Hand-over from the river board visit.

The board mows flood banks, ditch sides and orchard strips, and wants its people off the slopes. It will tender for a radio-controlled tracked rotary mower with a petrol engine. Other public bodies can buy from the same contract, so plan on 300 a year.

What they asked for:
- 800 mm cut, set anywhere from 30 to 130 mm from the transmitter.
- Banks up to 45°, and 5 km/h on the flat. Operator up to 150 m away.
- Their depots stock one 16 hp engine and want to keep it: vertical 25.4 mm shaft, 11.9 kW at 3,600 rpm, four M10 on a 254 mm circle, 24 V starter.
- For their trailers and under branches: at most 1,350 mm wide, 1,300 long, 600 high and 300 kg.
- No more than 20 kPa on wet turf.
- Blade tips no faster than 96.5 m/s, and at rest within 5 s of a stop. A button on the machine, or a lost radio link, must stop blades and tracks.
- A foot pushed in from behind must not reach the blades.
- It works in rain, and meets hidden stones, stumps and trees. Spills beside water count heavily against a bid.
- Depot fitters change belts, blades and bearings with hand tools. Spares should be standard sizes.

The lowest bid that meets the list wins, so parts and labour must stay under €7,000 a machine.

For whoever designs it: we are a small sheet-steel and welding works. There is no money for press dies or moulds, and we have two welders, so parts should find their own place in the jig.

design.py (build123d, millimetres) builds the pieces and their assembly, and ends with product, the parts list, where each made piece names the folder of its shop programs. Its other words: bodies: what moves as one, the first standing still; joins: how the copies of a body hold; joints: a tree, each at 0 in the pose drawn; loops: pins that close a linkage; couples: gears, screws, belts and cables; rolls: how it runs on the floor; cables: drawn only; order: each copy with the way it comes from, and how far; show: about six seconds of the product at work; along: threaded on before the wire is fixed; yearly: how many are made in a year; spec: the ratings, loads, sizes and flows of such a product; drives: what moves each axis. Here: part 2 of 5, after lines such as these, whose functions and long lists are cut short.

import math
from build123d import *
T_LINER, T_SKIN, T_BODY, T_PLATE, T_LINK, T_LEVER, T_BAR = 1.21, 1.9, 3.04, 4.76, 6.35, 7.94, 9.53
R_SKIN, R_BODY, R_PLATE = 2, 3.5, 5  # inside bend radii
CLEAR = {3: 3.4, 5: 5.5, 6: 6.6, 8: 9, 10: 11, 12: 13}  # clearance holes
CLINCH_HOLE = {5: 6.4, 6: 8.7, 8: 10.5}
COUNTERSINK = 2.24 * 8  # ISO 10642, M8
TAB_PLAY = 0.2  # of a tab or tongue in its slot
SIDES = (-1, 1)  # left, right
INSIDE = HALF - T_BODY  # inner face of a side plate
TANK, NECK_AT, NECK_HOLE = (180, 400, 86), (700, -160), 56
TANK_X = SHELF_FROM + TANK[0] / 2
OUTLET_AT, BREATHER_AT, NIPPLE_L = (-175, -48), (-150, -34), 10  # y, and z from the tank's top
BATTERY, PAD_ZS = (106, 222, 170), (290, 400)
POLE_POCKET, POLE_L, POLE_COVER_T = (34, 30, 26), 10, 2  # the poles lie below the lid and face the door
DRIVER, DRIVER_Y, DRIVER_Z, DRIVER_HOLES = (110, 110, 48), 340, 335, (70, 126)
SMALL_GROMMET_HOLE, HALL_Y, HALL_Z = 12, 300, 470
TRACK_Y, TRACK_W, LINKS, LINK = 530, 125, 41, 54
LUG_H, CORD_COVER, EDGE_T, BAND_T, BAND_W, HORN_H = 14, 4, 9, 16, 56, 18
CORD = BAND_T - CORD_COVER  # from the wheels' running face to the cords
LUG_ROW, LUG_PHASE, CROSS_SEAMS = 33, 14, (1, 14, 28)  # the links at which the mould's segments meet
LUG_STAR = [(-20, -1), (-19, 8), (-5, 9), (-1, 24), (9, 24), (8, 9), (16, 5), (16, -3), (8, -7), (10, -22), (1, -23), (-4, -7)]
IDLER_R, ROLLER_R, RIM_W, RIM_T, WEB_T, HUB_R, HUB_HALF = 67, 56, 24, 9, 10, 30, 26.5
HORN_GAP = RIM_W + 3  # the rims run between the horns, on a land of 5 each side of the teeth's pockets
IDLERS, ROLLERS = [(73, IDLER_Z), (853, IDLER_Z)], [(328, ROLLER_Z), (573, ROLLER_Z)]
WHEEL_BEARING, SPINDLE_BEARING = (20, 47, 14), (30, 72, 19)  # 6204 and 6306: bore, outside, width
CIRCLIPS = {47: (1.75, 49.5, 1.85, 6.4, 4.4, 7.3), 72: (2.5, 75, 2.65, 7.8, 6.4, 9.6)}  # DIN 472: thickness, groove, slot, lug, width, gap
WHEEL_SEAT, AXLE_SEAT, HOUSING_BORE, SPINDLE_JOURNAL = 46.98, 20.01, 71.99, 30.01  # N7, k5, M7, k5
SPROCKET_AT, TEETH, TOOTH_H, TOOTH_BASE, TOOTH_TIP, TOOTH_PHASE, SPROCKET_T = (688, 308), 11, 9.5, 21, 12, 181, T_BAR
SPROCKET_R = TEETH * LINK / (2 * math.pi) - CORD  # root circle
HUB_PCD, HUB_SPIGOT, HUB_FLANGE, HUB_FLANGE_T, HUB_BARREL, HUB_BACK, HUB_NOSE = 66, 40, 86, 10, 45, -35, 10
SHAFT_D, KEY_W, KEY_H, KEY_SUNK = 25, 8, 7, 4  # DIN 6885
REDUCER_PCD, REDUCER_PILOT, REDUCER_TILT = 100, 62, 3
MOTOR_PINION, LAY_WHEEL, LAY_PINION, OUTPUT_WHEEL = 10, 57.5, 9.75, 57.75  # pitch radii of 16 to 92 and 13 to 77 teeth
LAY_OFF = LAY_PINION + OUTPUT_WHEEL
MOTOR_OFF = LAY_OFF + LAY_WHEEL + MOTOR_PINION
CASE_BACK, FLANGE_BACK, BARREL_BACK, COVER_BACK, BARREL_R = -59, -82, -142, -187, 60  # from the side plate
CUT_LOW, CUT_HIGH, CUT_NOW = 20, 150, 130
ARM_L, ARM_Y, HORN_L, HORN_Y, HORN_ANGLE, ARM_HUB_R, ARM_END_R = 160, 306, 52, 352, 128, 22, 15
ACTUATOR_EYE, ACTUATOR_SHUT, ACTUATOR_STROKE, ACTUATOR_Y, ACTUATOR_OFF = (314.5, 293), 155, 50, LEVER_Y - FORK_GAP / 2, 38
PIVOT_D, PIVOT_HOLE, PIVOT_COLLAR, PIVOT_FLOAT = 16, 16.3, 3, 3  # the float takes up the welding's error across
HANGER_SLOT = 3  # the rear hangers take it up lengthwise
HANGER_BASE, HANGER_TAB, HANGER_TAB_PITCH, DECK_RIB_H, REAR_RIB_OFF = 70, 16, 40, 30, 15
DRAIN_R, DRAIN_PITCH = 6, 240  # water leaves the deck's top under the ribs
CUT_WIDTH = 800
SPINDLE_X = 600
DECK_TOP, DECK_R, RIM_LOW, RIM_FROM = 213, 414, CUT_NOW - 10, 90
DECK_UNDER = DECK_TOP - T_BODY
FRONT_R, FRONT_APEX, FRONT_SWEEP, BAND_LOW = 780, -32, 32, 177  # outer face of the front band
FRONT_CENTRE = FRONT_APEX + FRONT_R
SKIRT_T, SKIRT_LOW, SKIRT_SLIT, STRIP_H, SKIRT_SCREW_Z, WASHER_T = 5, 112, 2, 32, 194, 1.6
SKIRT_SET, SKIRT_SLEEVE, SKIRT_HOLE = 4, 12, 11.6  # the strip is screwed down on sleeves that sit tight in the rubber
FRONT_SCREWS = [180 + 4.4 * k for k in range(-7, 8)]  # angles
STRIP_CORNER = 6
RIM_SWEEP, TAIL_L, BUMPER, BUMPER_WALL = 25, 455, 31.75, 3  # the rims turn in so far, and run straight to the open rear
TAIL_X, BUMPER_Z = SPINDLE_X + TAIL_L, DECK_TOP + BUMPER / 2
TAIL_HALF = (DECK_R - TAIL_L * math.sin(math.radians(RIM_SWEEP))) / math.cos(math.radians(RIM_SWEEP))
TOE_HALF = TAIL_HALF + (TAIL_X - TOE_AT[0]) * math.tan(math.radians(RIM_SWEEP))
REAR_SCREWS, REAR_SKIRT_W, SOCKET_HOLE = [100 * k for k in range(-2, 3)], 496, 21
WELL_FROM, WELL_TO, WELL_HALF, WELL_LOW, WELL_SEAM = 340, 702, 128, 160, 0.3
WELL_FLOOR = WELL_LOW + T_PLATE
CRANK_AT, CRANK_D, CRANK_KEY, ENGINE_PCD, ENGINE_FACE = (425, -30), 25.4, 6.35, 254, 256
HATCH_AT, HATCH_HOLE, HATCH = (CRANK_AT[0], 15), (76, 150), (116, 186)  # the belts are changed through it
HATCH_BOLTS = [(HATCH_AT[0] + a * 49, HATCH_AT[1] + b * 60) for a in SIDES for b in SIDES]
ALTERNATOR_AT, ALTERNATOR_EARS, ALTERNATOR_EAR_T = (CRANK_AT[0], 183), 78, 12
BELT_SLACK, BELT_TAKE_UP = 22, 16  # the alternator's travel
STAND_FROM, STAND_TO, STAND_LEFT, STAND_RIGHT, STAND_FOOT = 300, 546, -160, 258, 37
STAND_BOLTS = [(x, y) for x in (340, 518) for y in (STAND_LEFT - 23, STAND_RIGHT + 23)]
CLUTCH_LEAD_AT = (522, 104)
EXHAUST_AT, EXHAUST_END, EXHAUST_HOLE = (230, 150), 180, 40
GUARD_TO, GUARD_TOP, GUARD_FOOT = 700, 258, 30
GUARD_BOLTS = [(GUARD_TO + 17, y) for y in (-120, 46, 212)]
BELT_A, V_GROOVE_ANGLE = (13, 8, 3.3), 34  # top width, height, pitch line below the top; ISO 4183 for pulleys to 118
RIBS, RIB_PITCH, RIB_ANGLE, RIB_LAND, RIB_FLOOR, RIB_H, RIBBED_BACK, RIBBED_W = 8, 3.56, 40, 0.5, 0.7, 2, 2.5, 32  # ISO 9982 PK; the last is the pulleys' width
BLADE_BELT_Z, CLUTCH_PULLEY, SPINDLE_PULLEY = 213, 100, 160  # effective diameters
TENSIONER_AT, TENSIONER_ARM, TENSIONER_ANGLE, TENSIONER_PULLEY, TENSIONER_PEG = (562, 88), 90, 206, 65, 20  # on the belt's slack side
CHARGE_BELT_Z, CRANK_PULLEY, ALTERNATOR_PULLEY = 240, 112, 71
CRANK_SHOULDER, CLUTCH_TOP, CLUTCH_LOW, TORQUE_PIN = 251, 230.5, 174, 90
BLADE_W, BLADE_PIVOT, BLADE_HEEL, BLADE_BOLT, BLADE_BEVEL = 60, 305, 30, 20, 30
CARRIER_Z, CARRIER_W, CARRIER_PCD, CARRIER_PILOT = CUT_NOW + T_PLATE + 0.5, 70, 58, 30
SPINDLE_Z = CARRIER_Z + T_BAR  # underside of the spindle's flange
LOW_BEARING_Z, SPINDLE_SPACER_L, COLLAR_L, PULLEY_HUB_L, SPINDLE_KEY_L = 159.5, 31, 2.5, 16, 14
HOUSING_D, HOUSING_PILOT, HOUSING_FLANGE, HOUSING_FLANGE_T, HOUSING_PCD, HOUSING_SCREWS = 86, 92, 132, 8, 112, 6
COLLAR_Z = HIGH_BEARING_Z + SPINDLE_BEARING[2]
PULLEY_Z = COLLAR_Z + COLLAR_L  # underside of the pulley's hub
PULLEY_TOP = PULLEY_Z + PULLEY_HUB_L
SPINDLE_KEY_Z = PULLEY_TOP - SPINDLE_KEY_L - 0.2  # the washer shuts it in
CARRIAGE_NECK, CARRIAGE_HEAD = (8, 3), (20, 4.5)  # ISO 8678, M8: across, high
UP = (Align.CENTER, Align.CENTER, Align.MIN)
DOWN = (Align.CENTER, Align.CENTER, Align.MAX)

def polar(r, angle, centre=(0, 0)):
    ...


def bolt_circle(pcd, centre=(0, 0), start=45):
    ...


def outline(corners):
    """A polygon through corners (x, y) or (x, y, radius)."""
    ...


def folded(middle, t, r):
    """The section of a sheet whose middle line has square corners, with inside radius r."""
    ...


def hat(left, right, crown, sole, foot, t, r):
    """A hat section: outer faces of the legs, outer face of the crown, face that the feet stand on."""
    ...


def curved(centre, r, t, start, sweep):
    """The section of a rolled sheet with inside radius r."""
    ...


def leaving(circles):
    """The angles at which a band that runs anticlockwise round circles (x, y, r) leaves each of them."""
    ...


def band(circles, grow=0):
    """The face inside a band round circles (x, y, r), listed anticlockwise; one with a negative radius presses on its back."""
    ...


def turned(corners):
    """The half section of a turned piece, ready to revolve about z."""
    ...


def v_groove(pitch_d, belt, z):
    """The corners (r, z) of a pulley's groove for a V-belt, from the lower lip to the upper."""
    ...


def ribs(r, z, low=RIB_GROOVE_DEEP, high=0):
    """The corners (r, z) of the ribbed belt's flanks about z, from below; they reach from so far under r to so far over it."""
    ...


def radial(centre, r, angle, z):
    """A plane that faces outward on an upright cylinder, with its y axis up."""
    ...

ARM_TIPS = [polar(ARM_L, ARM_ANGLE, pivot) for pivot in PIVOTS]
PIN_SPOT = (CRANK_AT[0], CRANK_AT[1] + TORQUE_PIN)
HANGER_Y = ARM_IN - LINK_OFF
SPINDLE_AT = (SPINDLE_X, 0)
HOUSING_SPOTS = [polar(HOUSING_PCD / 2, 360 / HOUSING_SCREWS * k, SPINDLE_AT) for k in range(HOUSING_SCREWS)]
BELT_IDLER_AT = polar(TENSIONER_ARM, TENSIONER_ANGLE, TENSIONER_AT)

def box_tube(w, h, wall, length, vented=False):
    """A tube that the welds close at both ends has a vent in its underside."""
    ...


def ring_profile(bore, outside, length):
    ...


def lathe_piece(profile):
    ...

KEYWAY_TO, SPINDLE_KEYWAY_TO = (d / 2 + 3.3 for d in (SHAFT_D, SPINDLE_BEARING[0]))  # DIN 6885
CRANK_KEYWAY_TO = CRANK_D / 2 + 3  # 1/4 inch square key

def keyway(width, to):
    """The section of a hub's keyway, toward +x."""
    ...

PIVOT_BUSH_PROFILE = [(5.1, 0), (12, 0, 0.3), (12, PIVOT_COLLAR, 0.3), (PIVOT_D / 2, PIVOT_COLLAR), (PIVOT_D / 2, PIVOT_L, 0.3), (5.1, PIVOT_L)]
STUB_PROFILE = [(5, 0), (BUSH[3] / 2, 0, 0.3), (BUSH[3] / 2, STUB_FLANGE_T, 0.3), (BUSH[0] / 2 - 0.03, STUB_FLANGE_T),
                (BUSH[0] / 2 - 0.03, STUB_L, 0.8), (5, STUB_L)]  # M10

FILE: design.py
def make_pivot_bush():
    return lathe_piece(PIVOT_BUSH_PROFILE)


def make_pivot_stub():
    return lathe_piece(STUB_PROFILE)


def hanger(height, eye):
    """Two tabs place it in the deck's top."""
    with BuildPart() as lug:
        with BuildSketch(Plane.XZ):
            add(band([(-HANGER_BASE / 2 + 3, -height, 3), (HANGER_BASE / 2 - 3, -height, 3), (0, 0, ARM_END_R + 2)]))
            with Locations((0, -height)):
                Rectangle(2 * HANGER_BASE, 10, align=(Align.CENTER, Align.MAX), mode=Mode.SUBTRACT)
                with GridLocations(HANGER_TAB_PITCH, 0, 2, 1):
                    Rectangle(HANGER_TAB, T_BODY, align=(Align.CENTER, Align.MAX))
            add(eye, mode=Mode.SUBTRACT)
        extrude(amount=T_LINK / 2, both=True)
    return lug.part


def make_front_hanger():
    return hanger(ARM_TIPS[0][1] - DECK_TOP, Circle(PIVOT_HOLE / 2))


def make_rear_hanger():
    return hanger(ARM_TIPS[1][1] - DECK_TOP, SlotCenterToCenter(HANGER_SLOT, PIVOT_HOLE))


# ---------------------------------------------------------------- deck and rotor

def make_deck_top():
    with BuildPart() as top:
        with BuildSketch():
            with Locations(SPINDLE_AT):
                Circle(DECK_R)
                Rectangle(SPINDLE_X - FRONT_APEX, 2 * DECK_R, align=(Align.MAX, Align.CENTER))
                add(outline([polar(DECK_R, RIM_SWEEP - 90), (TAIL_L, -TAIL_HALF), (TAIL_L, TAIL_HALF), polar(DECK_R, 90 - RIM_SWEEP)]))
            with Locations((FRONT_CENTRE, 0)):
                Circle(FRONT_R - T_BODY, mode=Mode.INTERSECT)
            with Locations(((WELL_FROM + WELL_TO) / 2, 0)):
                RectangleRounded(WELL_TO - WELL_FROM - 2 * T_PLATE, 2 * (WELL_HALF - T_PLATE), 6, mode=Mode.SUBTRACT)
            with Locations(STAND_BOLTS):
                Circle(CLEAR[10] / 2, mode=Mode.SUBTRACT)
            with Locations(GUARD_BOLTS):
                Circle(CLINCH_HOLE[6] / 2, mode=Mode.SUBTRACT)
            with Locations(EXHAUST_AT):
                Circle(EXHAUST_HOLE / 2, mode=Mode.SUBTRACT)
            with Locations([(x, s * HANGER_Y) for x, _ in ARM_TIPS for s in SIDES]), GridLocations(HANGER_TAB_PITCH, 0, 2, 1):
                Rectangle(HANGER_TAB + TAB_PLAY, T_LINK + TAB_PLAY, mode=Mode.SUBTRACT)
        extrude(amount=T_BODY)
    return top.part


def make_deck_rib():
    """Two carry the engine's weight across the deck to the hangers. Two more join front and rear hangers, and take a push on the deck's front off its top."""
    with BuildPart() as rib:
        with BuildSketch():
            Rectangle(2 * HANGER_Y - T_LINK, DECK_RIB_H)
            with Locations((0, -DECK_RIB_H / 2)), GridLocations(DRAIN_PITCH, 0, 2, 1):
                Circle(DRAIN_R, mode=Mode.SUBTRACT)
        extrude(amount=T_PLATE / 2, both=True)
    return rib.part


def make_deck_rim():
    """One side of the deck, turned over for the other; the grass leaves between their rear ends."""
    bend_end = polar(DECK_R + T_BODY, 90 - RIM_SWEEP)
    wing = math.floor((TAIL_L - bend_end[0]) / math.cos(math.radians(RIM_SWEEP)))
    with BuildPart() as rim:
        with BuildSketch():
            add(curved((0, 0), DECK_R, T_BODY, 90 - RIM_SWEEP, RIM_SWEEP))
            with Locations((0, DECK_R)):
                Rectangle(SPINDLE_X - RIM_FROM, T_BODY, align=(Align.MAX, Align.MIN))
            with Locations(Location(bend_end, -RIM_SWEEP)):
                Rectangle(wing, T_BODY, align=(Align.MIN, Align.MAX))
        extrude(amount=(DECK_TOP - RIM_LOW) / 2, both=True)
    return rim.part


def make_bumper():
    """The rearmost steel of the machine: it stands behind the stop button and the key, and carries the rear skirt."""
    with BuildPart() as bumper:
        add(box_tube(BUMPER, BUMPER, BUMPER_WALL, 2 * TAIL_HALF))
        for d, way in ((CLEAR[8], 1), (SOCKET_HOLE, -1)):  # the nuts go in through the front wall
            with BuildSketch(Plane.YZ):
                with Locations([(0, y) for y in REAR_SCREWS]):
                    Circle(d / 2)
            extrude(amount=way * BUMPER, mode=Mode.SUBTRACT)
    return bumper.part


def make_toe_bar():
    """Crosses the discharge at the blades' height and keeps a shoe out of them. It is of the bumper's tube, mitred to the rims."""
    with BuildPart() as bar:
        add(box_tube(BUMPER, BUMPER, BUMPER_WALL, 2 * (TOE_HALF + BUMPER), vented=True))
        for s in SIDES:
            split(bisect_by=Plane((0, 0, s * TOE_HALF), z_dir=(math.tan(math.radians(RIM_SWEEP)), 0, s)), keep=Keep.BOTTOM)
    return bar.part


def between_screws(screws):
    return [(a + b) / 2 for a, b in zip(screws, screws[1:])]


def rolled_band(r, t, low, high, hole=CLEAR[8], slit=0, corner=0):
    """A rolled strip or skirt at the deck's front, with a row of screw holes; a skirt is slit into a finger for each screw."""
    with BuildPart() as strip:
        with BuildSketch(Plane.XY.offset(low)):
            add(curved((0, 0), r, t, 180 - FRONT_SWEEP, 2 * FRONT_SWEEP))
        extrude(amount=high - low)
        if corner:
            fillet(strip.edges().sort_by(SortBy.LENGTH)[:4], corner)
        with Locations([radial((0, 0), r + t + 1, angle, SKIRT_SCREW_Z) for angle in FRONT_SCREWS]):
            Hole(hole / 2, t + 2)
        if slit:
            with Locations([radial((0, 0), r, angle, low) for angle in between_screws(FRONT_SCREWS)]):
                Box(slit, 2 * (BAND_LOW - low), 4 * t, mode=Mode.SUBTRACT)
    return strip.part


def make_front_band():
    return rolled_band(FRONT_R - T_BODY, T_BODY, BAND_LOW, DECK_TOP)


def make_front_skirt():
    return rolled_band(FRONT_R, SKIRT_T, SKIRT_LOW, DECK_TOP - 1, SKIRT_HOLE, SKIRT_SLIT)


def make_front_strip():
    return rolled_band(FRONT_R + SKIRT_SET, T_BODY, SKIRT_SCREW_Z - STRIP_H / 2, SKIRT_SCREW_Z + STRIP_H / 2, corner=STRIP_CORNER)


def make_rear_skirt():
    """A flat flap of five fingers that hang free over the discharge, too short to swing into the blades. Its screws lie on x."""
    drop = BUMPER_Z - RIM_LOW
    with BuildPart() as skirt:
        with BuildSketch():
            with Locations((0, -drop)):
                Rectangle(REAR_SKIRT_W, drop + STRIP_H / 2, align=(Align.CENTER, Align.MIN))
            with Locations([(x, 0) for x in REAR_SCREWS]):
                Circle(SKIRT_HOLE / 2, mode=Mode.SUBTRACT)
            with Locations([(x, -drop) for x in between_screws(REAR_SCREWS)]):
                SlotOverall(2 * drop - STRIP_H, SKIRT_SLIT, rotation=90, mode=Mode.SUBTRACT)
        extrude(amount=SKIRT_T)
    return skirt.part


def make_rear_strip():
    with BuildPart() as strip:
        with BuildSketch():
            RectangleRounded(REAR_SKIRT_W, STRIP_H, STRIP_CORNER)
            with Locations([(x, 0) for x in REAR_SCREWS]):
                Circle(CLEAR[8] / 2, mode=Mode.SUBTRACT)
        extrude(amount=T_BODY)
    return strip.part


def make_belt_well():
    """A tray under the deck that carries the spindle and keeps the grass off belts and clutch. Its corners are closed and welded."""
    m, corner, middle, length = T_PLATE / 2, T_PLATE + R_PLATE + 1, (WELL_FROM + WELL_TO) / 2, WELL_TO - WELL_FROM
    with BuildPart() as well:
        with BuildSketch(Plane.XZ):
            add(folded([(WELL_FROM + m, DECK_UNDER), (WELL_FROM + m, WELL_LOW + m), (WELL_TO - m, WELL_LOW + m), (WELL_TO - m, DECK_UNDER)], T_PLATE, R_PLATE))
        extrude(amount=WELL_HALF - corner, both=True)
        with BuildSketch(Plane.YZ.offset(WELL_FROM + corner)):
            add(folded([(m - WELL_HALF, DECK_UNDER), (m - WELL_HALF, WELL_LOW + m), (WELL_HALF - m, WELL_LOW + m), (WELL_HALF - m, DECK_UNDER)], T_PLATE, R_PLATE))
        extrude(amount=length - 2 * corner)
        with BuildSketch(Plane.XY.offset(WELL_LOW + corner)):  # above the bends the walls run on and meet edge to edge
            with Locations((middle, 0)):
                with GridLocations(length - T_PLATE, 0, 2, 1):
                    Rectangle(T_PLATE, 2 * (WELL_HALF - T_PLATE - WELL_SEAM))
                with GridLocations(0, 2 * WELL_HALF - T_PLATE, 1, 2):
                    Rectangle(length - 2 * (T_PLATE + WELL_SEAM), T_PLATE)
        extrude(amount=DECK_UNDER - WELL_LOW - corner)
        with BuildSketch(Plane.XY.offset(WELL_LOW)):
            with Locations(SPINDLE_AT):
                Circle(HOUSING_PILOT / 2 + 0.15)
            with Locations(HOUSING_SPOTS):
                Circle(CLINCH_HOLE[8] / 2)
            with Locations(TENSIONER_AT):
                Circle(CLEAR[10] / 2)
            with Locations((TENSIONER_AT[0] - TENSIONER_PEG, TENSIONER_AT[1])):
                Circle(CLEAR[6] / 2)
            with Locations(HATCH_AT):
                SlotOverall(*HATCH_HOLE[::-1], rotation=90)
            with Locations(HATCH_BOLTS):
                Circle(CLINCH_HOLE[6] / 2)
        extrude(amount=T_PLATE, mode=Mode.SUBTRACT)
    return well.part


def make_belt_hatch():
    """It carries the pin that holds the clutch's coil; with it off, the belts pass under the crankshaft."""
    with BuildPart() as hatch:
        with BuildSketch():
            with Locations(HATCH_AT):
                RectangleRounded(*HATCH, 10)
            with Locations(HATCH_BOLTS):
                Circle(CLEAR[6] / 2, mode=Mode.SUBTRACT)
            with Locations(PIN_SPOT):
                Circle(CLEAR[8] / 2, mode=Mode.SUBTRACT)
        extrude(amount=T_BODY)
    return hatch.part


def make_engine_stand():
    """Carries the engine, and the alternator in slots that keep its bolts from turning."""
    m, corner = T_PLATE / 2, T_PLATE + R_PLATE + 1
    with BuildPart() as stand:
        with BuildSketch(Plane.YZ.offset(STAND_FROM + corner)):
            add(hat(STAND_LEFT, STAND_RIGHT, ENGINE_FACE, DECK_TOP, STAND_FOOT, T_PLATE, R_PLATE))
        extrude(amount=STAND_TO - STAND_FROM - corner)
        with BuildSketch(Plane.XZ.offset(corner - STAND_RIGHT)):
            add(folded([(STAND_FROM + m, DECK_TOP + 1), (STAND_FROM + m, ENGINE_FACE - m), (STAND_FROM + 2 * corner, ENGINE_FACE - m)], T_PLATE, R_PLATE))
        extrude(amount=STAND_RIGHT - STAND_LEFT - 2 * corner)
        with BuildSketch(Plane.XY.offset(ENGINE_FACE)):
            with Locations(CRANK_AT):
                Circle(30.2)  # the engine's pilot
            with Locations(bolt_circle(ENGINE_PCD, CRANK_AT)):
                Circle(CLEAR[10] / 2)
            with Locations((ALTERNATOR_AT[0], ALTERNATOR_AT[1] + (BELT_TAKE_UP - BELT_SLACK) / 2)):
                SlotCenterToCenter(BELT_SLACK + BELT_TAKE_UP, ALTERNATOR_PULLEY + 9, rotation=90)
                with GridLocations(2 * ALTERNATOR_EARS, 0, 2, 1):
                    RectangleRounded(CARRIAGE_NECK[0] + 0.5, BELT_SLACK + BELT_TAKE_UP + CARRIAGE_NECK[0] + 2, 1)
            with Locations(CLUTCH_LEAD_AT):
                Circle(SMALL_GROMMET_HOLE / 2)
        extrude(amount=-T_PLATE, mode=Mode.SUBTRACT)
        with BuildSketch(Plane.XY.offset(DECK_TOP)):
            with Locations(STAND_BOLTS):
                Circle(CLEAR[10] / 2)
        extrude(amount=T_PLATE, mode=Mode.SUBTRACT)
    return stand.part


def make_belt_guard():
    m, corner, front = T_SKIN / 2, T_SKIN + R_SKIN + 1, STAND_TO + 4
    with BuildPart() as guard:
        with BuildSketch(Plane.XZ.offset(corner - STAND_RIGHT)):
            add(folded([(front, GUARD_TOP - m), (GUARD_TO - m, GUARD_TOP - m), (GUARD_TO - m, DECK_TOP + m), (GUARD_TO + GUARD_FOOT, DECK_TOP + m)], T_SKIN, R_SKIN))
        extrude(amount=STAND_RIGHT - STAND_LEFT - 2 * corner)
        with BuildSketch(Plane.YZ.offset(front)):
            add(folded([(STAND_LEFT + m, DECK_TOP), (STAND_LEFT + m, GUARD_TOP - m), (STAND_RIGHT - m, GUARD_TOP - m), (STAND_RIGHT - m, DECK_TOP)], T_SKIN, R_SKIN))
        extrude(amount=GUARD_TO - front - corner)
        with Locations([(x, y, DECK_TOP + T_SKIN) for x, y in GUARD_BOLTS]):
            Hole(CLEAR[6] / 2, T_SKIN)
    return guard.part


SPINDLE_L, SPINDLE_SEAT, SPINDLE_FLANGE_R, SPINDLE_FLANGE_T, SPINDLE_TAP = PULLEY_TOP - 0.5 - SPINDLE_Z, LOW_BEARING_Z - SPINDLE_Z, 40, 10, 20
SPINDLE_SHOULDER = 40  # on the bearings' inner rings
SPINDLE_PROFILE = [(0, -T_BAR + 1), (CARRIER_PILOT / 2 - 0.1, -T_BAR + 1, 1), (CARRIER_PILOT / 2 - 0.1, 0), (SPINDLE_FLANGE_R, 0, 0.5), (SPINDLE_FLANGE_R, SPINDLE_FLANGE_T, 0.5),
                   (SPINDLE_SHOULDER / 2, SPINDLE_FLANGE_T), (SPINDLE_SHOULDER / 2, SPINDLE_SEAT), (SPINDLE_JOURNAL / 2, SPINDLE_SEAT), (SPINDLE_JOURNAL / 2, SPINDLE_L, 1), (0, SPINDLE_L)]


def make_spindle():
    with BuildPart() as spindle:
        revolve(turned(SPINDLE_PROFILE), Axis.Z)
        with Locations((0, 0, SPINDLE_L)):  # M8 for the pulley's screw
            Hole(8 / 2, SPINDLE_TAP)
            Hole(6.8 / 2, SPINDLE_TAP + 4)
        with PolarLocations(CARRIER_PCD / 2, 4, 45):
            Hole(10 / 2)  # M10
        with BuildSketch(Plane.YZ.offset(SPINDLE_BEARING[0] / 2 - KEY_SUNK)):  # the keyseat runs out at the end
            with Locations((0, SPINDLE_L)):
                SlotCenterToCenter(2 * (SPINDLE_L + SPINDLE_Z - SPINDLE_KEY_Z), KEY_W, rotation=90)
        extrude(amount=KEY_SUNK + 1, mode=Mode.SUBTRACT)
    return spindle.part


# The housing's flange lies under the well's floor, at z = 0, so that the spindle comes out downward as a cartridge.
HOUSING_SEAT, HOUSING_HIGH, HOUSING_LIP_R, HOUSING_LIP_T = LOW_BEARING_Z - WELL_LOW, COLLAR_Z - WELL_LOW, 32, 3
HOUSING_GROOVE = HOUSING_SEAT + SPINDLE_BEARING[2]  # the lower bearing is held between lip and circlip
HOUSING_PROFILE = [(HOUSING_LIP_R, HOUSING_SEAT - HOUSING_LIP_T), (SPINDLE_FLANGE_R + 2, HOUSING_SEAT - HOUSING_LIP_T), (SPINDLE_FLANGE_R + 2, -HOUSING_FLANGE_T, 0.5),
                   (HOUSING_FLANGE / 2, -HOUSING_FLANGE_T, 0.5), (HOUSING_FLANGE / 2, 0, 0.5), (HOUSING_PILOT / 2, 0), (HOUSING_PILOT / 2, T_PLATE + 2, 1), (HOUSING_D / 2, T_PLATE + 2),
                   (HOUSING_D / 2, HOUSING_HIGH, 1), (HOUSING_BORE / 2, HOUSING_HIGH, 0.8), (HOUSING_BORE / 2, HOUSING_SEAT), (HOUSING_LIP_R, HOUSING_SEAT)]


def make_spindle_housing():
    _, groove, slot, *_ = CIRCLIPS[SPINDLE_BEARING[1]]
    with BuildPart() as housing:
        revolve(turned(HOUSING_PROFILE), Axis.Z)
        with Locations((0, 0, HOUSING_GROOVE)):
            Cylinder(groove / 2, slot, align=UP, mode=Mode.SUBTRACT)
        with Locations(Plane.XY.offset(-HOUSING_FLANGE_T).rotated((180, 0, 0))), PolarLocations(HOUSING_PCD / 2, HOUSING_SCREWS):
            CounterSinkHole(CLEAR[8] / 2, COUNTERSINK / 2, HOUSING_FLANGE_T, 90)
    return housing.part


SPINDLE_SPACER_PROFILE = ring_profile(SPINDLE_BEARING[0] + 0.2, SPINDLE_SHOULDER, SPINDLE_SPACER_L)


def make_spindle_spacer():
    return lathe_piece(SPINDLE_SPACER_PROFILE)


PULLEY_WASHER_D = 44


def make_pulley_washer():
    with BuildPart() as washer:
        Cylinder(PULLEY_WASHER_D / 2, T_LINK, align=UP)
        with Locations((0, 0, T_LINK)):
            CounterSinkHole(CLEAR[8] / 2, COUNTERSINK / 2, T_LINK, 90)
    return washer.part


# The spindle's pulley hangs over the housing like a bell, so that the belt pulls at the upper bearing. z = 0 is the underside of its hub.
PULLEY_BORE = SPINDLE_BEARING[0] + 0.04  # F7
PULLEY_BELT_Z, PULLEY_WEB_T, PULLEY_RIM_T, PULLEY_HUB_R = BLADE_BELT_Z - PULLEY_Z, 8, 9, 28
PULLEY_LOW = PULLEY_BELT_Z - RIBBED_W / 2
SPINDLE_PULLEY_PROFILE = [(PULLEY_BORE / 2, 0, 0.5), (SPINDLE_PULLEY / 2 - PULLEY_RIM_T, 0), (SPINDLE_PULLEY / 2 - PULLEY_RIM_T, PULLEY_LOW, 0.5), (SPINDLE_PULLEY / 2, PULLEY_LOW, 0.5),
                          *ribs(SPINDLE_PULLEY / 2, PULLEY_BELT_Z), (SPINDLE_PULLEY / 2, PULLEY_WEB_T, 1), (PULLEY_HUB_R, PULLEY_WEB_T),
                          (PULLEY_HUB_R, PULLEY_HUB_L, 0.5), (PULLEY_BORE / 2, PULLEY_HUB_L, 0.5)]
CRANK_GROOVE = v_groove(CRANK_PULLEY, BELT_A, CHARGE_BELT_Z - CLUTCH_TOP)
CRANK_RIM_W, CRANK_HUB_L = 18, CRANK_SHOULDER - CLUTCH_TOP
CRANK_PULLEY_PROFILE = [(CRANK_D / 2, 0, 0.5), (CRANK_GROOVE[0][0], 0, 0.5), *CRANK_GROOVE, (CRANK_GROOVE[0][0], CRANK_RIM_W, 0.5),
                        (22, CRANK_RIM_W), (22, CRANK_HUB_L, 0.5), (CRANK_D / 2, CRANK_HUB_L, 0.5)]


def make_spindle_pulley():
    with BuildPart() as pulley:
        revolve(turned(SPINDLE_PULLEY_PROFILE), Axis.Z)
        extrude(keyway(KEY_W, SPINDLE_KEYWAY_TO), amount=PULLEY_HUB_L, both=True, mode=Mode.SUBTRACT)
    return pulley.part


def make_crank_pulley():
    with BuildPart() as pulley:
        revolve(turned(CRANK_PULLEY_PROFILE), Axis.Z)
        extrude(keyway(CRANK_KEY, CRANK_KEYWAY_TO), amount=CRANK_HUB_L, both=True, mode=Mode.SUBTRACT)
    return pulley.part


def make_blade_carrier():
    with BuildPart() as carrier:
        with BuildSketch():
            add(band([(-BLADE_PIVOT, 0, CARRIER_W / 2 - 8), (0, 0, CARRIER_W / 2 + 15), (BLADE_PIVOT, 0, CARRIER_W / 2 - 8), (0, 0, CARRIER_W / 2 + 15)]))
            Circle(CARRIER_PILOT / 2 + 0.05, mode=Mode.SUBTRACT)
            with PolarLocations(CARRIER_PCD / 2, 4, 45):
                Circle(CLEAR[10] / 2, mode=Mode.SUBTRACT)
            with GridLocations(2 * BLADE_PIVOT, 0, 2, 1):
                Circle(12.3 / 2, mode=Mode.SUBTRACT)
        extrude(amount=T_BAR)
    return carrier.part


BLADE_TIP = math.sqrt((CUT_WIDTH / 2) ** 2 - (BLADE_W / 2) ** 2) - BLADE_PIVOT
BLADE_LAND = 0.4


def blade_outline():
    with BuildSketch() as flat:
        add(outline([(-BLADE_HEEL, -BLADE_W / 2, 20), (BLADE_TIP, -BLADE_W / 2), (BLADE_TIP, BLADE_W / 2), (-BLADE_HEEL, BLADE_W / 2, 20)]))
        Circle(BLADE_BOLT / 2 + 0.2, mode=Mode.SUBTRACT)
    return flat.sketch


def make_blade():
    """A swinging blade with two edges, so that it can be used either way round."""
    run = (T_PLATE - BLADE_LAND) / math.tan(math.radians(BLADE_BEVEL))
    with BuildPart() as blade:
        extrude(blade_outline(), amount=T_PLATE)
        with BuildSketch(Plane.YZ):
            add(outline([(BLADE_W / 2, BLADE_LAND), (BLADE_W / 2, T_PLATE), (BLADE_W / 2 - run, T_PLATE)]))
            mirror(about=Plane.YZ)
        extrude(amount=BLADE_TIP, both=True, mode=Mode.SUBTRACT)
    return blade.part


# ---------------------------------------------------------------- bought: tracks and drives

TRACK_WHEELS = [(*IDLERS[0], IDLER_R + CORD), (*IDLERS[1], IDLER_R + CORD), (*SPROCKET_AT, SPROCKET_R + CORD)]

def track_stations(shift):
    """One plane for each link, on the cords and facing outward; with no shift they meet the sprocket's teeth."""
    angles, legs = leaving(TRACK_WHEELS), []
    for k, (a, b) in enumerate(zip(TRACK_WHEELS, TRACK_WHEELS[1:] + TRACK_WHEELS[:1])):
        legs.append((math.radians((angles[k] - angles[k - 1]) % 360) * a[2], a, angles[k - 1], True))
        legs.append((math.dist(polar(a[2], angles[k], a), polar(b[2], angles[k], b)), a, angles[k], False))
    loop = sum(leg[0] for leg in legs)
    first = sum(leg[0] for leg in legs[:4]) + math.radians((TOOTH_PHASE - angles[1]) % 360 % (360 / TEETH)) * TRACK_WHEELS[2][2]
    planes = []
    for link in range(LINKS):
        run = (first + shift + link * loop / LINKS) % loop
        for length, circle, angle, on_wheel in legs:
            if run <= length:
                break
            run -= length
        angle += math.degrees(run / circle[2]) if on_wheel else 0
        x, z = polar(0 if on_wheel else run, angle + 90, polar(circle[2], angle, circle))
        nx, nz = polar(1, angle)
        planes.append(Plane((x, 0, z), x_dir=(nz, 0, -nx), z_dir=(nx, 0, nz)))
    return planes


def make_track():
    """Endless rubber track: two rows of star lugs outside; inside two rows of horns, and a pocket for each tooth."""
    with BuildPart() as tread:
        with BuildSketch(Plane.XY.offset(CORD_COVER - 6)):
            with Locations((0, LUG_ROW)):
                add(outline([(x * 1.4, y * 1.2) for x, y in LUG_STAR]))
        with BuildSketch(Plane.XY.offset(CORD_COVER + LUG_H)):
            with Locations((0, LUG_ROW)):
                add(outline(LUG_STAR))
        loft(ruled=True)
        mirror(about=Plane.XZ)
    with BuildPart() as horns:
        with BuildSketch(Plane.XY.offset(1 - CORD)):
            with Locations((0, HORN_GAP / 2)):
                Rectangle(24, 13, align=(Align.CENTER, Align.MIN))
        with BuildSketch(Plane.XY.offset(-CORD - HORN_H)):
            with Locations((0, HORN_GAP / 2 + 2)):
                Rectangle(9, 6, align=(Align.CENTER, Align.MIN))
        loft(ruled=True)
        mirror(about=Plane.XZ)
    with BuildPart() as track:
        for width, thick in ((TRACK_W, EDGE_T), (BAND_W, BAND_T)):
            with BuildSketch(Plane.XZ):
                add(band(TRACK_WHEELS, CORD_COVER))
                add(band(TRACK_WHEELS, CORD_COVER - thick), mode=Mode.SUBTRACT)
            extrude(amount=width / 2, both=True)
        with BuildSketch(Plane.XZ):  # the mould's seam
            add(band(TRACK_WHEELS, CORD_COVER + 1))
            add(band(TRACK_WHEELS, CORD_COVER - 1), mode=Mode.SUBTRACT)
        extrude(amount=1, both=True, mode=Mode.SUBTRACT)
        with Locations([track_stations(LUG_PHASE + LINK / 2)[k] for k in CROSS_SEAMS]), Locations((0, 0, CORD_COVER)):
            Box(1.5, TRACK_W + 2, 1.6, mode=Mode.SUBTRACT)
        with Locations(track_stations(0)), Locations((0, 0, TOOTH_H - CORD + 1)):
            Box(TOOTH_BASE + 7, SPROCKET_T + 3, TOOTH_H + 5, align=DOWN, mode=Mode.SUBTRACT)
        with Locations(track_stations(LUG_PHASE)):
            add(tread.part)
        with Locations(track_stations(LINK / 2)):
            add(horns.part)
    return track.part


# The gearmotor's pieces have z = 0 on the side plate, z outward along the output shaft, and the motor toward +x.
CASE_R = 63
GEAR_CASE = [(0, 0, CASE_R), (LAY_OFF, 0, CASE_R), (MOTOR_OFF, 0, 26), (LAY_OFF, 0, CASE_R)]
CASE_SPLIT, CASE_FACE_T, FIRST_STAGE, SECOND_STAGE, GEAR_W, MOTOR_SHAFT_D = -35, 18, -50, -34, 14, 14
SPROCKET_OUT = TRACK_Y - INSIDE
OUTPUT_END, OUTPUT_KEY_L, OUTPUT_KEY_Z = SPROCKET_OUT + HUB_NOSE - 2, 32, SPROCKET_OUT - 14


def make_gear_case():
    with BuildPart() as case:
        extrude(band(GEAR_CASE), amount=CASE_SPLIT)
        extrude(Plane.XY.offset(-CASE_FACE_T) * band(GEAR_CASE, -4), amount=CASE_SPLIT, mode=Mode.SUBTRACT)
        Cylinder(REDUCER_PILOT / 2, 12, align=UP)
        Cylinder(28, SPROCKET_OUT + HUB_BACK - 4, align=UP)  # the nose holds two bearings and a lip seal
        Hole(15.1)
        with Locations((LAY_OFF, 0, -CASE_FACE_T)):
            Cylinder(7.6, 22, mode=Mode.SUBTRACT)
        with PolarLocations(REDUCER_PCD / 2, 4, 45):
            Hole(10 / 2, CASE_FACE_T - 1)  # M10
    return case.part


def make_gear_cover():
    with BuildPart() as cover:
        extrude(Plane.XY.offset(CASE_BACK) * band(GEAR_CASE), amount=CASE_SPLIT - CASE_BACK)
        fillet(cover.edges().group_by(Axis.Z)[0], 5)
        extrude(Plane.XY.offset(FIRST_STAGE - 2) * band(GEAR_CASE, -4), amount=-CASE_BACK, mode=Mode.SUBTRACT)
        with Locations((0, 0, FIRST_STAGE - 2), (LAY_OFF, 0, FIRST_STAGE - 2)):
            Cylinder(7.6, 10, mode=Mode.SUBTRACT)
        with Locations((MOTOR_OFF, 0)):
            Hole(MOTOR_SHAFT_D / 2 + 0.1, -CASE_BACK)
        with Locations([(*polar(CASE_R - 10, s * angle, (x, 0)), CASE_BACK) for s in SIDES for x, angle in ((0, 150), (0, 90), (LAY_OFF, 90))]):
            Cylinder(4, 3, align=DOWN)  # heads of the cover's screws
    return cover.part


def make_output_shaft():
    with BuildPart() as shaft:
        revolve(turned([(0, FIRST_STAGE - 6), (7.5, FIRST_STAGE - 6), (7.5, SECOND_STAGE), (OUTPUT_WHEEL - 0.1, SECOND_STAGE), (OUTPUT_WHEEL - 0.1, SECOND_STAGE + GEAR_W),
                        (15, SECOND_STAGE + GEAR_W), (15, SPROCKET_OUT + HUB_BACK), (SHAFT_D / 2 - 0.02, SPROCKET_OUT + HUB_BACK), (SHAFT_D / 2 - 0.02, OUTPUT_END, 1), (0, OUTPUT_END)]), Axis.Z)
        with Locations((0, 0, OUTPUT_END)):
            Hole(10 / 2, 24)  # M10
        with BuildSketch(Plane.YZ.offset(SHAFT_D / 2 - KEY_SUNK)):
            with Locations((0, OUTPUT_KEY_Z)):
                SlotOverall(OUTPUT_KEY_L, KEY_W, rotation=90)
        extrude(amount=KEY_SUNK, mode=Mode.SUBTRACT)
    return shaft.part


def make_layshaft():
    return lathe_piece([(0, FIRST_STAGE - 6), (7.5, FIRST_STAGE - 6), (7.5, FIRST_STAGE), (LAY_WHEEL - 0.1, FIRST_STAGE), (LAY_WHEEL - 0.1, FIRST_STAGE + GEAR_W),
                        (LAY_PINION - 0.1, FIRST_STAGE + GEAR_W), (LAY_PINION - 0.1, SECOND_STAGE + GEAR_W), (7.5, SECOND_STAGE + GEAR_W), (7.5, -8), (0, -8)])


def make_motor_rotor():
    r = MOTOR_SHAFT_D / 2
    return lathe_piece([(0, COVER_BACK + 8), (r, COVER_BACK + 8), (r, BARREL_BACK + 9), (30, BARREL_BACK + 9), (30, FLANGE_BACK - 3), (r, FLANGE_BACK - 3), (r, FIRST_STAGE),
                        (MOTOR_PINION - 0.1, FIRST_STAGE), (MOTOR_PINION - 0.1, FIRST_STAGE + GEAR_W), (0, FIRST_STAGE + GEAR_W)])


def make_motor_stator():
    with BuildPart() as stator:
        with BuildSketch(Plane.XY.offset(BARREL_BACK + 9)):
            Circle(BARREL_R - 9)
            Circle(30.5, mode=Mode.SUBTRACT)
            with PolarLocations(37, 12):
                Rectangle(16, 3, mode=Mode.SUBTRACT)
        extrude(amount=FLANGE_BACK - BARREL_BACK - 12)
    return stator.part


def make_motor_barrel():
    with BuildPart() as barrel:
        with BuildSketch(Plane.XY.offset(BARREL_BACK)):
            Circle(BARREL_R - 4)
            with PolarLocations(BARREL_R - 5, 20):
                add(outline([(0, -5.5), (5, -2.5), (5, 2.5), (0, 5.5)]))
        extrude(amount=FLANGE_BACK - BARREL_BACK)
        with Locations((0, 0, FLANGE_BACK)):
            CounterBoreHole(MOTOR_SHAFT_D / 2 + 0.1, BARREL_R - 9, FLANGE_BACK - BARREL_BACK - 6)
    return barrel.part


def make_motor_flange():
    with BuildPart() as flange:
        revolve(turned([(MOTOR_SHAFT_D / 2 + 0.1, FLANGE_BACK), (BARREL_R - 4, FLANGE_BACK), (BARREL_R - 4, FLANGE_BACK + 16, 4), (26, CASE_BACK), (MOTOR_SHAFT_D / 2 + 0.1, CASE_BACK)]), Axis.Z)
        with Locations((0, 0, FLANGE_BACK)), PolarLocations(BARREL_R - 4, 4, 45):
            Cylinder(5, 12, align=UP)
        with Locations(Plane.XZ.offset(0)), Locations((0, FLANGE_BACK + 8)):  # a gland on each side, one of them blind
            Cylinder(7, 2 * BARREL_R + 4)
        Hole(MOTOR_SHAFT_D / 2 + 0.1, -FLANGE_BACK)
    return flange.part


def make_motor_cover():
    with BuildPart() as cover:
        with Locations((0, 0, COVER_BACK)):
            Cylinder(BARREL_R - 5, BARREL_BACK - COVER_BACK, align=UP)
        fillet(cover.edges().group_by(Axis.Z)[0], 7)
        with Locations((0, 0, BARREL_BACK)):
            with PolarLocations(BARREL_R - 4, 4, 45):
                Cylinder(4.5, 10, align=DOWN)
                Cylinder(3, 14, align=DOWN)  # heads of the through screws
            Hole(BARREL_R - 8, BARREL_BACK - COVER_BACK - 5)
        with Locations((0, 0, COVER_BACK)):
            Cylinder(BARREL_R - 16, 2, mode=Mode.SUBTRACT)
            Cylinder(2.5, 4, mode=Mode.SUBTRACT)
    return cover.part


def make_motor_brake():
    return lathe_piece([(MOTOR_SHAFT_D / 2 + 0.1, BARREL_BACK), (MOTOR_SHAFT_D / 2 + 0.1, COVER_BACK + 7), (51, COVER_BACK + 7, 2), (51, BARREL_BACK - 14), (42, BARREL_BACK - 14),
                        (42, BARREL_BACK - 7), (51, BARREL_BACK - 7), (51, BARREL_BACK)])


# The actuator's pieces have the rear pin along y at the origin, the rod along z, and the motor toward +x.
EYE_T, ROD_D, GEARBOX, GEARBOX_SEAM, TUBE_END = 19.6, 19.6, (14, 44), 30, 138
LIFT_MOTOR_R, LIFT_MOTOR_END, LIFT_MOTOR_CAP, LABEL_RUN = 19, 126, 120, (70, 112)


def make_actuator_housing():
    section = outline([(-19, -20, 8), (ACTUATOR_OFF + 20, -20, 19), (ACTUATOR_OFF + 20, 20, 19), (-19, 20, 8)])
    with BuildPart() as housing:
        extrude(Plane.XY.offset(GEARBOX[0]) * section, amount=GEARBOX[1] - GEARBOX[0])
        fillet(housing.edges().group_by(Axis.Z)[0], 4)
        with BuildSketch(Plane.XY.offset(GEARBOX_SEAM)):  # seam of the gearbox's lid
            add(section)
            offset(amount=-0.7, mode=Mode.SUBTRACT)
        extrude(amount=0.9, mode=Mode.SUBTRACT)
        with Locations([Plane.XZ.offset(s * 20) for s in SIDES]), Locations((-4, GEARBOX[1] - 5)):  # screws that hold the tube
            Cylinder(3.5, 2.4)
            Box(5, 1, 2.4, mode=Mode.SUBTRACT)
        with BuildSketch(Plane.XY.offset(GEARBOX[1])):  # extruded tube with a flute in each side
            RectangleRounded(34, 32, 6)
            with Locations((-3, -17), (-3, 17)):
                Circle(3, mode=Mode.SUBTRACT)
        extrude(amount=TUBE_END - GEARBOX[1] - 8)
        with BuildSketch(Plane.XY.offset(TUBE_END)):  # end cap with the wiper
            RectangleRounded(35, 33, 8)
        extrude(amount=-8)
        chamfer(housing.edges().group_by(Axis.Z)[-1], 3)
        with BuildSketch(Plane.XZ):
            add(outline([(-10, -10, 9), (10, -10, 9), (10, GEARBOX[0] + 1), (-10, GEARBOX[0] + 1)]))
            Circle(5.05, mode=Mode.SUBTRACT)
        extrude(amount=EYE_T / 2, both=True)
        with Locations((ACTUATOR_OFF, 0, GEARBOX[0])):
            Cylinder(5, 8, align=DOWN)  # gland
        with Locations((0, 0, TUBE_END)):
            Hole(ROD_D / 2 + 0.15, TUBE_END - GEARBOX[1])
    return housing.part


def make_actuator_motor():
    with BuildPart() as motor:
        with Locations((ACTUATOR_OFF, 0, GEARBOX[1])):
            Cylinder(LIFT_MOTOR_R, LIFT_MOTOR_END - GEARBOX[1], align=UP)
        fillet(motor.edges().group_by(Axis.Z)[-1], 4)
        with Locations((ACTUATOR_OFF, 0, LIFT_MOTOR_END)):
            Cone(9, 5, 3, align=UP)  # the bearing's boss
        with BuildSketch(Plane.XY.offset(LIFT_MOTOR_CAP)), Locations((ACTUATOR_OFF, 0)):  # seam of the end cap
            Circle(LIFT_MOTOR_R + 1)
            Circle(LIFT_MOTOR_R - 0.7, mode=Mode.SUBTRACT)
        extrude(amount=0.9, mode=Mode.SUBTRACT)
        with BuildSketch(Plane.XY.offset(LABEL_RUN[0])):  # rating plate
            add(curved((ACTUATOR_OFF, 0), LIFT_MOTOR_R - 0.5, 1, 245, 55))
        extrude(amount=LABEL_RUN[1] - LABEL_RUN[0])
    return motor.part


def make_actuator_rod():
    """The front pin is at the origin."""
    with BuildPart() as rod:
        with Locations((0, 0, 10)):
            Cylinder(ROD_D / 2, ACTUATOR_SHUT - GEARBOX[1] + 10, align=DOWN)
        chamfer(rod.edges().group_by(Axis.Z)[-1], 2)
        Cylinder(5.05, 2 * ROD_D, rotation=(90, 0, 0), mode=Mode.SUBTRACT)
    return rod.part


# ---------------------------------------------------------------- bought: engine and belt drive

# The engine's pieces have the crankshaft on z, the mounting face at z = 0, and the cylinder toward -x.
CRANKCASE_H, FAN_R, FAN_Z, CRANK_END, DIPSTICK_AT = 128, 85, 212, -80, (72, -100)
CRANK_BOLT_D, CRANK_BOLT_PITCH, CRANK_BOLT_L, CRANK_KEY_L = 11.11, 1.27, 38.1, 63.5  # 7/16-20 UNF
CRANK_TAP, CRANK_KEY_Z = 40, CRANK_END + 9 + CRANK_KEY_L / 2


def make_engine_block():
    with BuildPart() as block:
        with BuildSketch():
            RectangleRounded(228, 228, 34)
        extrude(amount=CRANKCASE_H)
        fillet(block.edges().group_by(Axis.Z)[-1], 8)
        Cylinder(30, 4, align=DOWN)  # pilot
        with BuildSketch(Plane.YZ.offset(-110)):  # barrel, head and rocker cover
            with Locations((0, 72)):
                RectangleRounded(104, 92, 24)
        extrude(amount=-158)
        fillet(block.edges().group_by(Axis.X)[0], 10)
        with BuildSketch(*[Plane.YZ.offset(-124 - 11 * k) for k in range(10)]):
            with Locations((0, 72)):
                RectangleRounded(140, 110, 20)
        extrude(amount=-3)
        with Locations((0, 0, CRANKCASE_H)):
            Hole(17.6)
        with Locations(Plane.XY.rotated((180, 0, 0))), Locations(bolt_circle(ENGINE_PCD)):
            Hole(10 / 2, 26)  # M10
    return block.part


def make_engine_shroud():
    with BuildPart() as shroud:
        for z, r, nose, half in ((CRANKCASE_H, 106, -215, 48), (165, 106, -205, 44), (190, 101, -110, 40), (FAN_Z - 5, FAN_R + 1, -55, 36)):
            with BuildSketch(Plane.XY.offset(z)):
                add(band([(0, 0, r), (nose, 0, half)]))
        loft(ruled=True)
        with Locations((0, 0, CRANKCASE_H)):
            Cylinder(94, 62, align=UP, mode=Mode.SUBTRACT)
        Hole(FAN_R - 8)
    return shroud.part


def make_fan_ring():
    with BuildPart() as ring:
        with BuildSketch(Plane.XZ):
            add(outline([(FAN_R - 7, FAN_Z - 5), (FAN_R + 1, FAN_Z - 5), (FAN_R + 1, FAN_Z + 3, 3.5), (FAN_R - 7, FAN_Z + 3, 3.5)]))
        revolve(axis=Axis.Z)
    return ring.part


def make_fan_screen():
    with BuildPart() as screen:
        with BuildSketch(Plane.XY.offset(FAN_Z - 5)):
            for r in range(FAN_R - 7, 20, -9):
                Circle(r)
                Circle(r - 4, mode=Mode.SUBTRACT)
            Circle(15)
            with PolarLocations(FAN_R / 2, 8):
                Rectangle(FAN_R - 18, 4)
        extrude(amount=3)
    return screen.part


def make_crankshaft():
    shoulder = CRANK_SHOULDER - ENGINE_FACE
    with BuildPart() as shaft:
        revolve(turned([(0, CRANK_END), (CRANK_D / 2 - 0.02, CRANK_END, 1), (CRANK_D / 2 - 0.02, shoulder), (17.5, shoulder), (17.5, CRANKCASE_H + 4),
                        (90, CRANKCASE_H + 4), (90, CRANKCASE_H + 36), (0, CRANKCASE_H + 36)]), Axis.Z)
        with Locations((0, 0, CRANKCASE_H + 36)), PolarLocations(64, 16):  # fan on the flywheel
            Box(44, 3, 22, align=UP)
        with Locations((0, 0, CRANK_END)):
            Cylinder(CRANK_BOLT_D / 2, CRANK_TAP, align=UP, mode=Mode.SUBTRACT)
        with Locations((CRANK_D / 2, 0, CRANK_KEY_Z)):
            Box(2 * 3.6, CRANK_KEY, CRANK_KEY_L, mode=Mode.SUBTRACT)
    return shaft.part


def make_air_cleaner():
    """Air cleaner with the carburettor and fuel pump."""
    with BuildPart() as cleaner:
        with Locations((-185, -150, 100)):
            Box(130, 80, 96)
        fillet(cleaner.edges(), 14)
        with Locations((-180.5, -70, 80)):
            Cylinder(20, 42, rotation=(90, 0, 0), align=UP)
        with Locations((-120, -174, 85)):
            Cylinder(4, 24, rotation=(0, 90, 0))  # fuel inlet
    return cleaner.part


def make_silencer():
    """Its tail pipe goes down through the deck, where the rotor's air cools the gas and carries it out at the rear"""
    pipe, end = (EXHAUST_AT[0] - CRANK_AT[0], EXHAUST_AT[1] - CRANK_AT[1]), EXHAUST_END - ENGINE_FACE
    with BuildPart() as silencer:
        with BuildSketch(Plane.XZ.offset(-100)):
            with Locations((-195, 75)):
                SlotOverall(120, 90)
        extrude(amount=-130)
        fillet(silencer.edges().filter_by(Plane.XZ), 8)
        with Locations((-180.5, 70, 75)):
            Cylinder(15, 32, rotation=(-90, 0, 0), align=UP)
        with Locations((*pipe, end)):
            Cylinder(13, 75 - end, align=UP)
            Cylinder(15, 28, align=UP)  # spark arrester, with its mouth along the swirl
        with Locations((*pipe, end + 2)):
            Cylinder(11.5, 75 - end, align=UP, mode=Mode.SUBTRACT)
            Box(20, 20, 23, align=(Align.CENTER, Align.MIN, Align.MIN), mode=Mode.SUBTRACT)
    return silencer.part


def make_starter():
    with BuildPart() as starter:
        with Locations((-10, -146, 20)):
            Cylinder(31, 104, align=UP)
        fillet(starter.edges(), 5)
        with Locations((-10, -114, 100)):
            Box(50, 20, 24, align=(Align.CENTER, Align.MAX, Align.CENTER))
        with Locations((34, -146, 70)):
            Box(36, 36, 44)  # solenoid and terminals
    return starter.part


def make_dipstick():
    with BuildPart() as stick:
        with Locations((*DIPSTICK_AT, CRANKCASE_H)):
            Cylinder(6, 50, align=UP)
        with Locations((*DIPSTICK_AT, CRANKCASE_H + 46)):
            Cylinder(16, 16, align=UP)
        fillet(stick.edges().group_by(Axis.Z)[-1], 4)
        with Locations((*DIPSTICK_AT, CRANKCASE_H + 62)):
            Hole(7, 4)
    return stick.part


def make_crank_key():
    with BuildPart() as key:
        Box(CRANK_KEY, CRANK_KEY, CRANK_KEY_L, align=(Align.MIN, Align.CENTER, Align.CENTER))
    return key.part


def make_crank_bolt():
    """With its captive washer."""
    with BuildPart() as bolt:
        Cylinder(19, 4, align=UP)
        with BuildSketch(Plane.XY.offset(4)):
            RegularPolygon(15.9 / 2, 6, major_radius=False)
        extrude(amount=7)
        Cylinder(CRANK_BOLT_D / 2, CRANK_BOLT_L, align=DOWN)
    return bolt.part


# The clutch's pieces stand on z = 0
CLUTCH_H = CLUTCH_TOP - CLUTCH_LOW


def make_clutch_rotor():
    with BuildPart() as rotor:
        revolve(turned([(CRANK_D / 2, 0), (25, 0), (25, 0.9), (20, 0.9), (20, 13), (66, 13), (66, 18), (20, 18), (20, CLUTCH_H), (CRANK_D / 2, CLUTCH_H, 0.5)]), Axis.Z)
        extrude(keyway(CRANK_KEY, CRANK_KEYWAY_TO), amount=CLUTCH_H, both=True, mode=Mode.SUBTRACT)
    return rotor.part


def make_clutch_pulley():
    r, z = CLUTCH_PULLEY / 2, BLADE_BELT_Z - CLUTCH_LOW
    return lathe_piece([(20, 18), (66, 18), (66, 21), (r, 21), *ribs(r, z), (r, z + RIBBED_W / 2), (20, z + RIBBED_W / 2)])


def make_clutch_coil():
    """The coil with the brake ring, and the forked tab that keeps it from turning."""
    with BuildPart() as coil:
        revolve(turned([(20.1, 1), (72, 1, 2), (72, 20), (67, 20), (67, 12.7), (20.1, 12.7)]), Axis.Z)
        with BuildSketch(Plane.XY.offset(1)):
            with Locations((-TORQUE_PIN + 6, 0)):
                Rectangle(34, 28)
            with Locations((-TORQUE_PIN - 4, 0)):
                SlotCenterToCenter(20, 8.4, mode=Mode.SUBTRACT)
        extrude(amount=4)
    return coil.part


# The tensioner's pieces stand on the well's floor with their pivot on z
CUP_R, CUP_H, TENSIONER_ARM_T, TENSIONER_STUB, TENSIONER_TAP = 30, 19, 10, 17, 18


def make_tensioner_cup():
    """It holds the spring; a peg keeps it from turning."""
    with BuildPart() as cup:
        Cylinder(CUP_R, CUP_H, align=UP)
        Cylinder(10 / 2, TENSIONER_TAP, align=UP, mode=Mode.SUBTRACT)  # M10
        with Locations((-TENSIONER_PEG, 0)):
            Cylinder(6.2 / 2, T_PLATE, align=DOWN)
    return cup.part


def make_tensioner_arm():
    """Along x; a 1/2 inch drive in its tail swings it off the belt."""
    with BuildPart() as arm:
        with BuildSketch(Plane.XY.offset(CUP_H)):
            add(band([(-42, 0, 12), (0, 0, CUP_R), (TENSIONER_ARM, 0, 13), (0, 0, CUP_R)]))
            with Locations((-42, 0)):
                Rectangle(12.8, 12.8, mode=Mode.SUBTRACT)
        extrude(amount=TENSIONER_ARM_T)
        with Locations((TENSIONER_ARM, 0, CUP_H)):
            Cylinder(TENSIONER_STUB / 2, BLADE_BELT_Z - WELL_FLOOR - CUP_H + 12, align=UP)
    return arm.part


def make_tensioner_pulley():
    return lathe_piece(ring_profile(TENSIONER_STUB + 0.1, TENSIONER_PULLEY, RIBBED_W))


ALTERNATOR_H = 118


def make_alternator():
    with BuildPart() as case:
        Cylinder(62, ALTERNATOR_H, align=UP)
        fillet(case.edges().group_by(Axis.Z)[-1], 12)
        with BuildSketch():
            SlotCenterToCenter(2 * ALTERNATOR_EARS, 28)
            with GridLocations(2 * ALTERNATOR_EARS, 0, 2, 1):
                Circle(CLEAR[8] / 2, mode=Mode.SUBTRACT)
        extrude(amount=ALTERNATOR_EAR_T)
        with Locations((0, 0, 32), (0, 0, 86)), PolarLocations(62, 18):
            Box(10, 7, 24, mode=Mode.SUBTRACT)  # air slots
        Hole(8.6, 104)
        with Locations((0, 0, 36)):
            Cylinder(44.4, 50, align=UP, mode=Mode.SUBTRACT)
        with Locations((0, 24, ALTERNATOR_H)):
            Cylinder(7, 8, align=UP)  # output stud
    return case.part


def make_alternator_rotor():
    z = CHARGE_BELT_Z - ENGINE_FACE
    groove = v_groove(ALTERNATOR_PULLEY, BELT_A, z)
    return lathe_piece([(0, z - 9), (groove[0][0], z - 9), *groove, (groove[0][0], z + 9), (8.5, z + 9),
                        (8.5, 38), (44, 38, 4), (44, 84, 4), (8.5, 84), (8.5, 103), (0, 103)])


def belt(section, pulleys):
    """A belt round pulleys (x, y, r), centred on z = 0. Its section's corners are (outward, down) from the line of those radii."""
    angle = leaving(pulleys)[0]
    with BuildPart() as loop:
        with BuildSketch(Plane((*polar(pulleys[0][2], angle, pulleys[0]), 0), x_dir=(*polar(1, angle), 0), z_dir=(*polar(1, angle + 90), 0))):
            add(outline(section))
        sweep(path=band(pulleys).wire())
    return loop.part


def make_blade_belt():
    half = RIBS * RIB_PITCH / 2
    return belt([(RIBBED_BACK, half), (RIBBED_BACK, -half), *ribs(0, 0, RIB_H, 0.3)],
                [(*CRANK_AT, CLUTCH_PULLEY / 2), (*SPINDLE_AT, SPINDLE_PULLEY / 2), (*BELT_IDLER_AT, -TENSIONER_PULLEY / 2 - RIBBED_BACK)])


def make_charge_belt():
    width, height, pitch = BELT_A
    low = width / 2 - height * math.tan(math.radians(V_GROOVE_ANGLE / 2))
    return belt([(pitch, -width / 2), (pitch, width / 2), (pitch - height, low), (pitch - height, -low)],
                [(*CRANK_AT, CRANK_PULLEY / 2), (*ALTERNATOR_AT, ALTERNATOR_PULLEY / 2)])


BLADE_SHOULDER, BLADE_THREAD = CARRIER_Z - CUT_NOW + 0.2, 26


def make_blade_bolt():
    """z = 0 is the end of the shoulder, which bears on the carrier."""
    with BuildPart() as bolt:
        with BuildSketch(Plane.XY.offset(BLADE_SHOULDER)):
            RegularPolygon(30 / 2, 6, major_radius=False)
        extrude(amount=7)
        Cylinder(BLADE_BOLT / 2, BLADE_SHOULDER, align=UP)
        Cylinder(12 / 2, BLADE_THREAD, align=DOWN)
    return bolt.part


def make_fuel_tank():
    """z = 0 is its top. It breathes through a float valve in the middle, and a weighted hose follows the fuel to the low end."""
    neck, front, floor = (NECK_AT[0] - TANK_X, NECK_AT[1]), -TANK[0] / 2, 3 - TANK[2]
    with BuildPart() as inside:
        with Locations((0, 0, -3)):
            Box(*(size - 6 for size in TANK), align=DOWN)
        fillet(inside.edges(), 11)
    with BuildPart() as tank:
        Box(*TANK, align=DOWN)
        fillet(tank.edges(), 14)
        with Locations(neck):
            Cylinder(20, 20, align=UP)
        add(inside.part, mode=Mode.SUBTRACT)
        with Locations(neck):
            Hole(17, 20)
        with Locations((0, 0, -1)):
            Cylinder(11, 40, align=DOWN)  # roll-over valve
        with Locations((0, -150, floor + 8)):
            Cylinder(7, 26, rotation=(90, 0, 0))  # the pick-up's weight and strainer
        (by, bz), (oy, oz) = BREATHER_AT, OUTLET_AT
        for r, corners in ((2.5, [(front - NIPPLE_L, by, bz), (front + 20, by, bz), (front + 20, 0, bz), (0, 0, bz)]),
                           (3.5, [(front + 1, oy, oz), (front + 20, oy, oz), (front + 20, 20, oz), (0, 20, oz), (0, -100, floor + 8), (0, -150, floor + 8)])):
            with BuildLine() as way:
                FilletPolyline(corners, radius=12)
            with BuildSketch(Plane(corners[0], z_dir=(1, 0, 0))):
                Circle(r)
            sweep(path=way.line)
    return tank.part


# The tap's pieces have z = 0 on the tank's wall, and the lever swings about y.
TAP_R, TAP_L = 7, 20


def make_fuel_tap():
    with BuildPart() as tap:
        Box(2 * TAP_R, 2 * TAP_R, TAP_L, align=UP)
        Cylinder(4, TAP_L + NIPPLE_L, align=UP)
        Hole(2)
        with Locations((0, TAP_R, TAP_L / 2)):
            Cylinder(3, 12, rotation=(90, 0, 0))
    return tap.part


def make_tap_lever():
    with BuildPart() as lever:
        with BuildSketch(Plane.XZ.offset(-TAP_R)), Locations((0, TAP_L / 2)):
            add(band([(0, 0, 6), (0, 20, 3.5)]))
            Circle(3.05, mode=Mode.SUBTRACT)
        extrude(amount=-6)
    return lever.part


def make_fuel_cap():
    with BuildPart() as cap:
        Cylinder(25, 18, align=UP)
        with PolarLocations(26, 12):
            Cylinder(3, 18, align=UP, mode=Mode.SUBTRACT)
        Cylinder(20, 14, align=UP, mode=Mode.SUBTRACT)
    return cap.part


# ---------------------------------------------------------------- bought: electrics and controls

POCKET_AT = (BATTERY[0] / 2 - POLE_POCKET[0], (BATTERY[1] - POLE_POCKET[1]) / 2, BATTERY[2] - POLE_POCKET[2])  # the middle of its front lower edge
POLE_UP, BEHIND_AND_UP = (POLE_POCKET[2] - POLE_COVER_T) / 2, (Align.MIN, Align.CENTER, Align.MIN)
DRIVER_ROW, DRIVER_TERMINALS = 37, {"plus": (-44, 7), "minus": (-24, 7), "motor": (2, 11), "hall": (26, 6), "signal": (44, 6)}  # place, radius


def make_battery():
    with BuildPart() as battery:
        Box(*BATTERY, align=UP)
        fillet(battery.edges(), 4)
        with Locations([(POCKET_AT[0], s * POCKET_AT[1], POCKET_AT[2]) for s in SIDES]):
            Box(*POLE_POCKET, align=BEHIND_AND_UP, mode=Mode.SUBTRACT)
            with Locations((POLE_L / 2, 0, POLE_UP)):
                Cylinder(8, POLE_L, rotation=(0, 90, 0))
    return battery.part


def make_pole_cover():
    """Clips over a pole's pocket; the leads leave at the side."""
    deep, wide, high = POLE_POCKET
    with BuildPart() as cover:
        with BuildSketch(Plane.XZ):
            add(outline([(0, high), (0, high - POLE_COVER_T), (deep - POLE_COVER_T, high - POLE_COVER_T, 2), (deep - POLE_COVER_T, 0), (deep, 0), (deep, high, 4)]))
        extrude(amount=wide / 2, both=True)
    return cover.part


def make_motor_driver():
    """z = 0 is the wall, and y is up."""
    with BuildPart() as driver:
        Box(*DRIVER, align=UP)
        with Locations((0, -DRIVER_ROW, DRIVER[2])), GridLocations(10, 0, 10, 1):
            Box(6, DRIVER[1], 14, mode=Mode.SUBTRACT)  # between the fins
        for x, radius in DRIVER_TERMINALS.values():
            with Locations((x, DRIVER_ROW, DRIVER[2])):
                Cylinder(radius, 6, align=UP)
        with BuildSketch():
            RectangleRounded(DRIVER_HOLES[0] + 18, DRIVER_HOLES[1] + 16, 5)
            with GridLocations(*DRIVER_HOLES, 2, 2):
                Circle(CLEAR[5] / 2, mode=Mode.SUBTRACT)
        extrude(amount=3)
    return driver.part
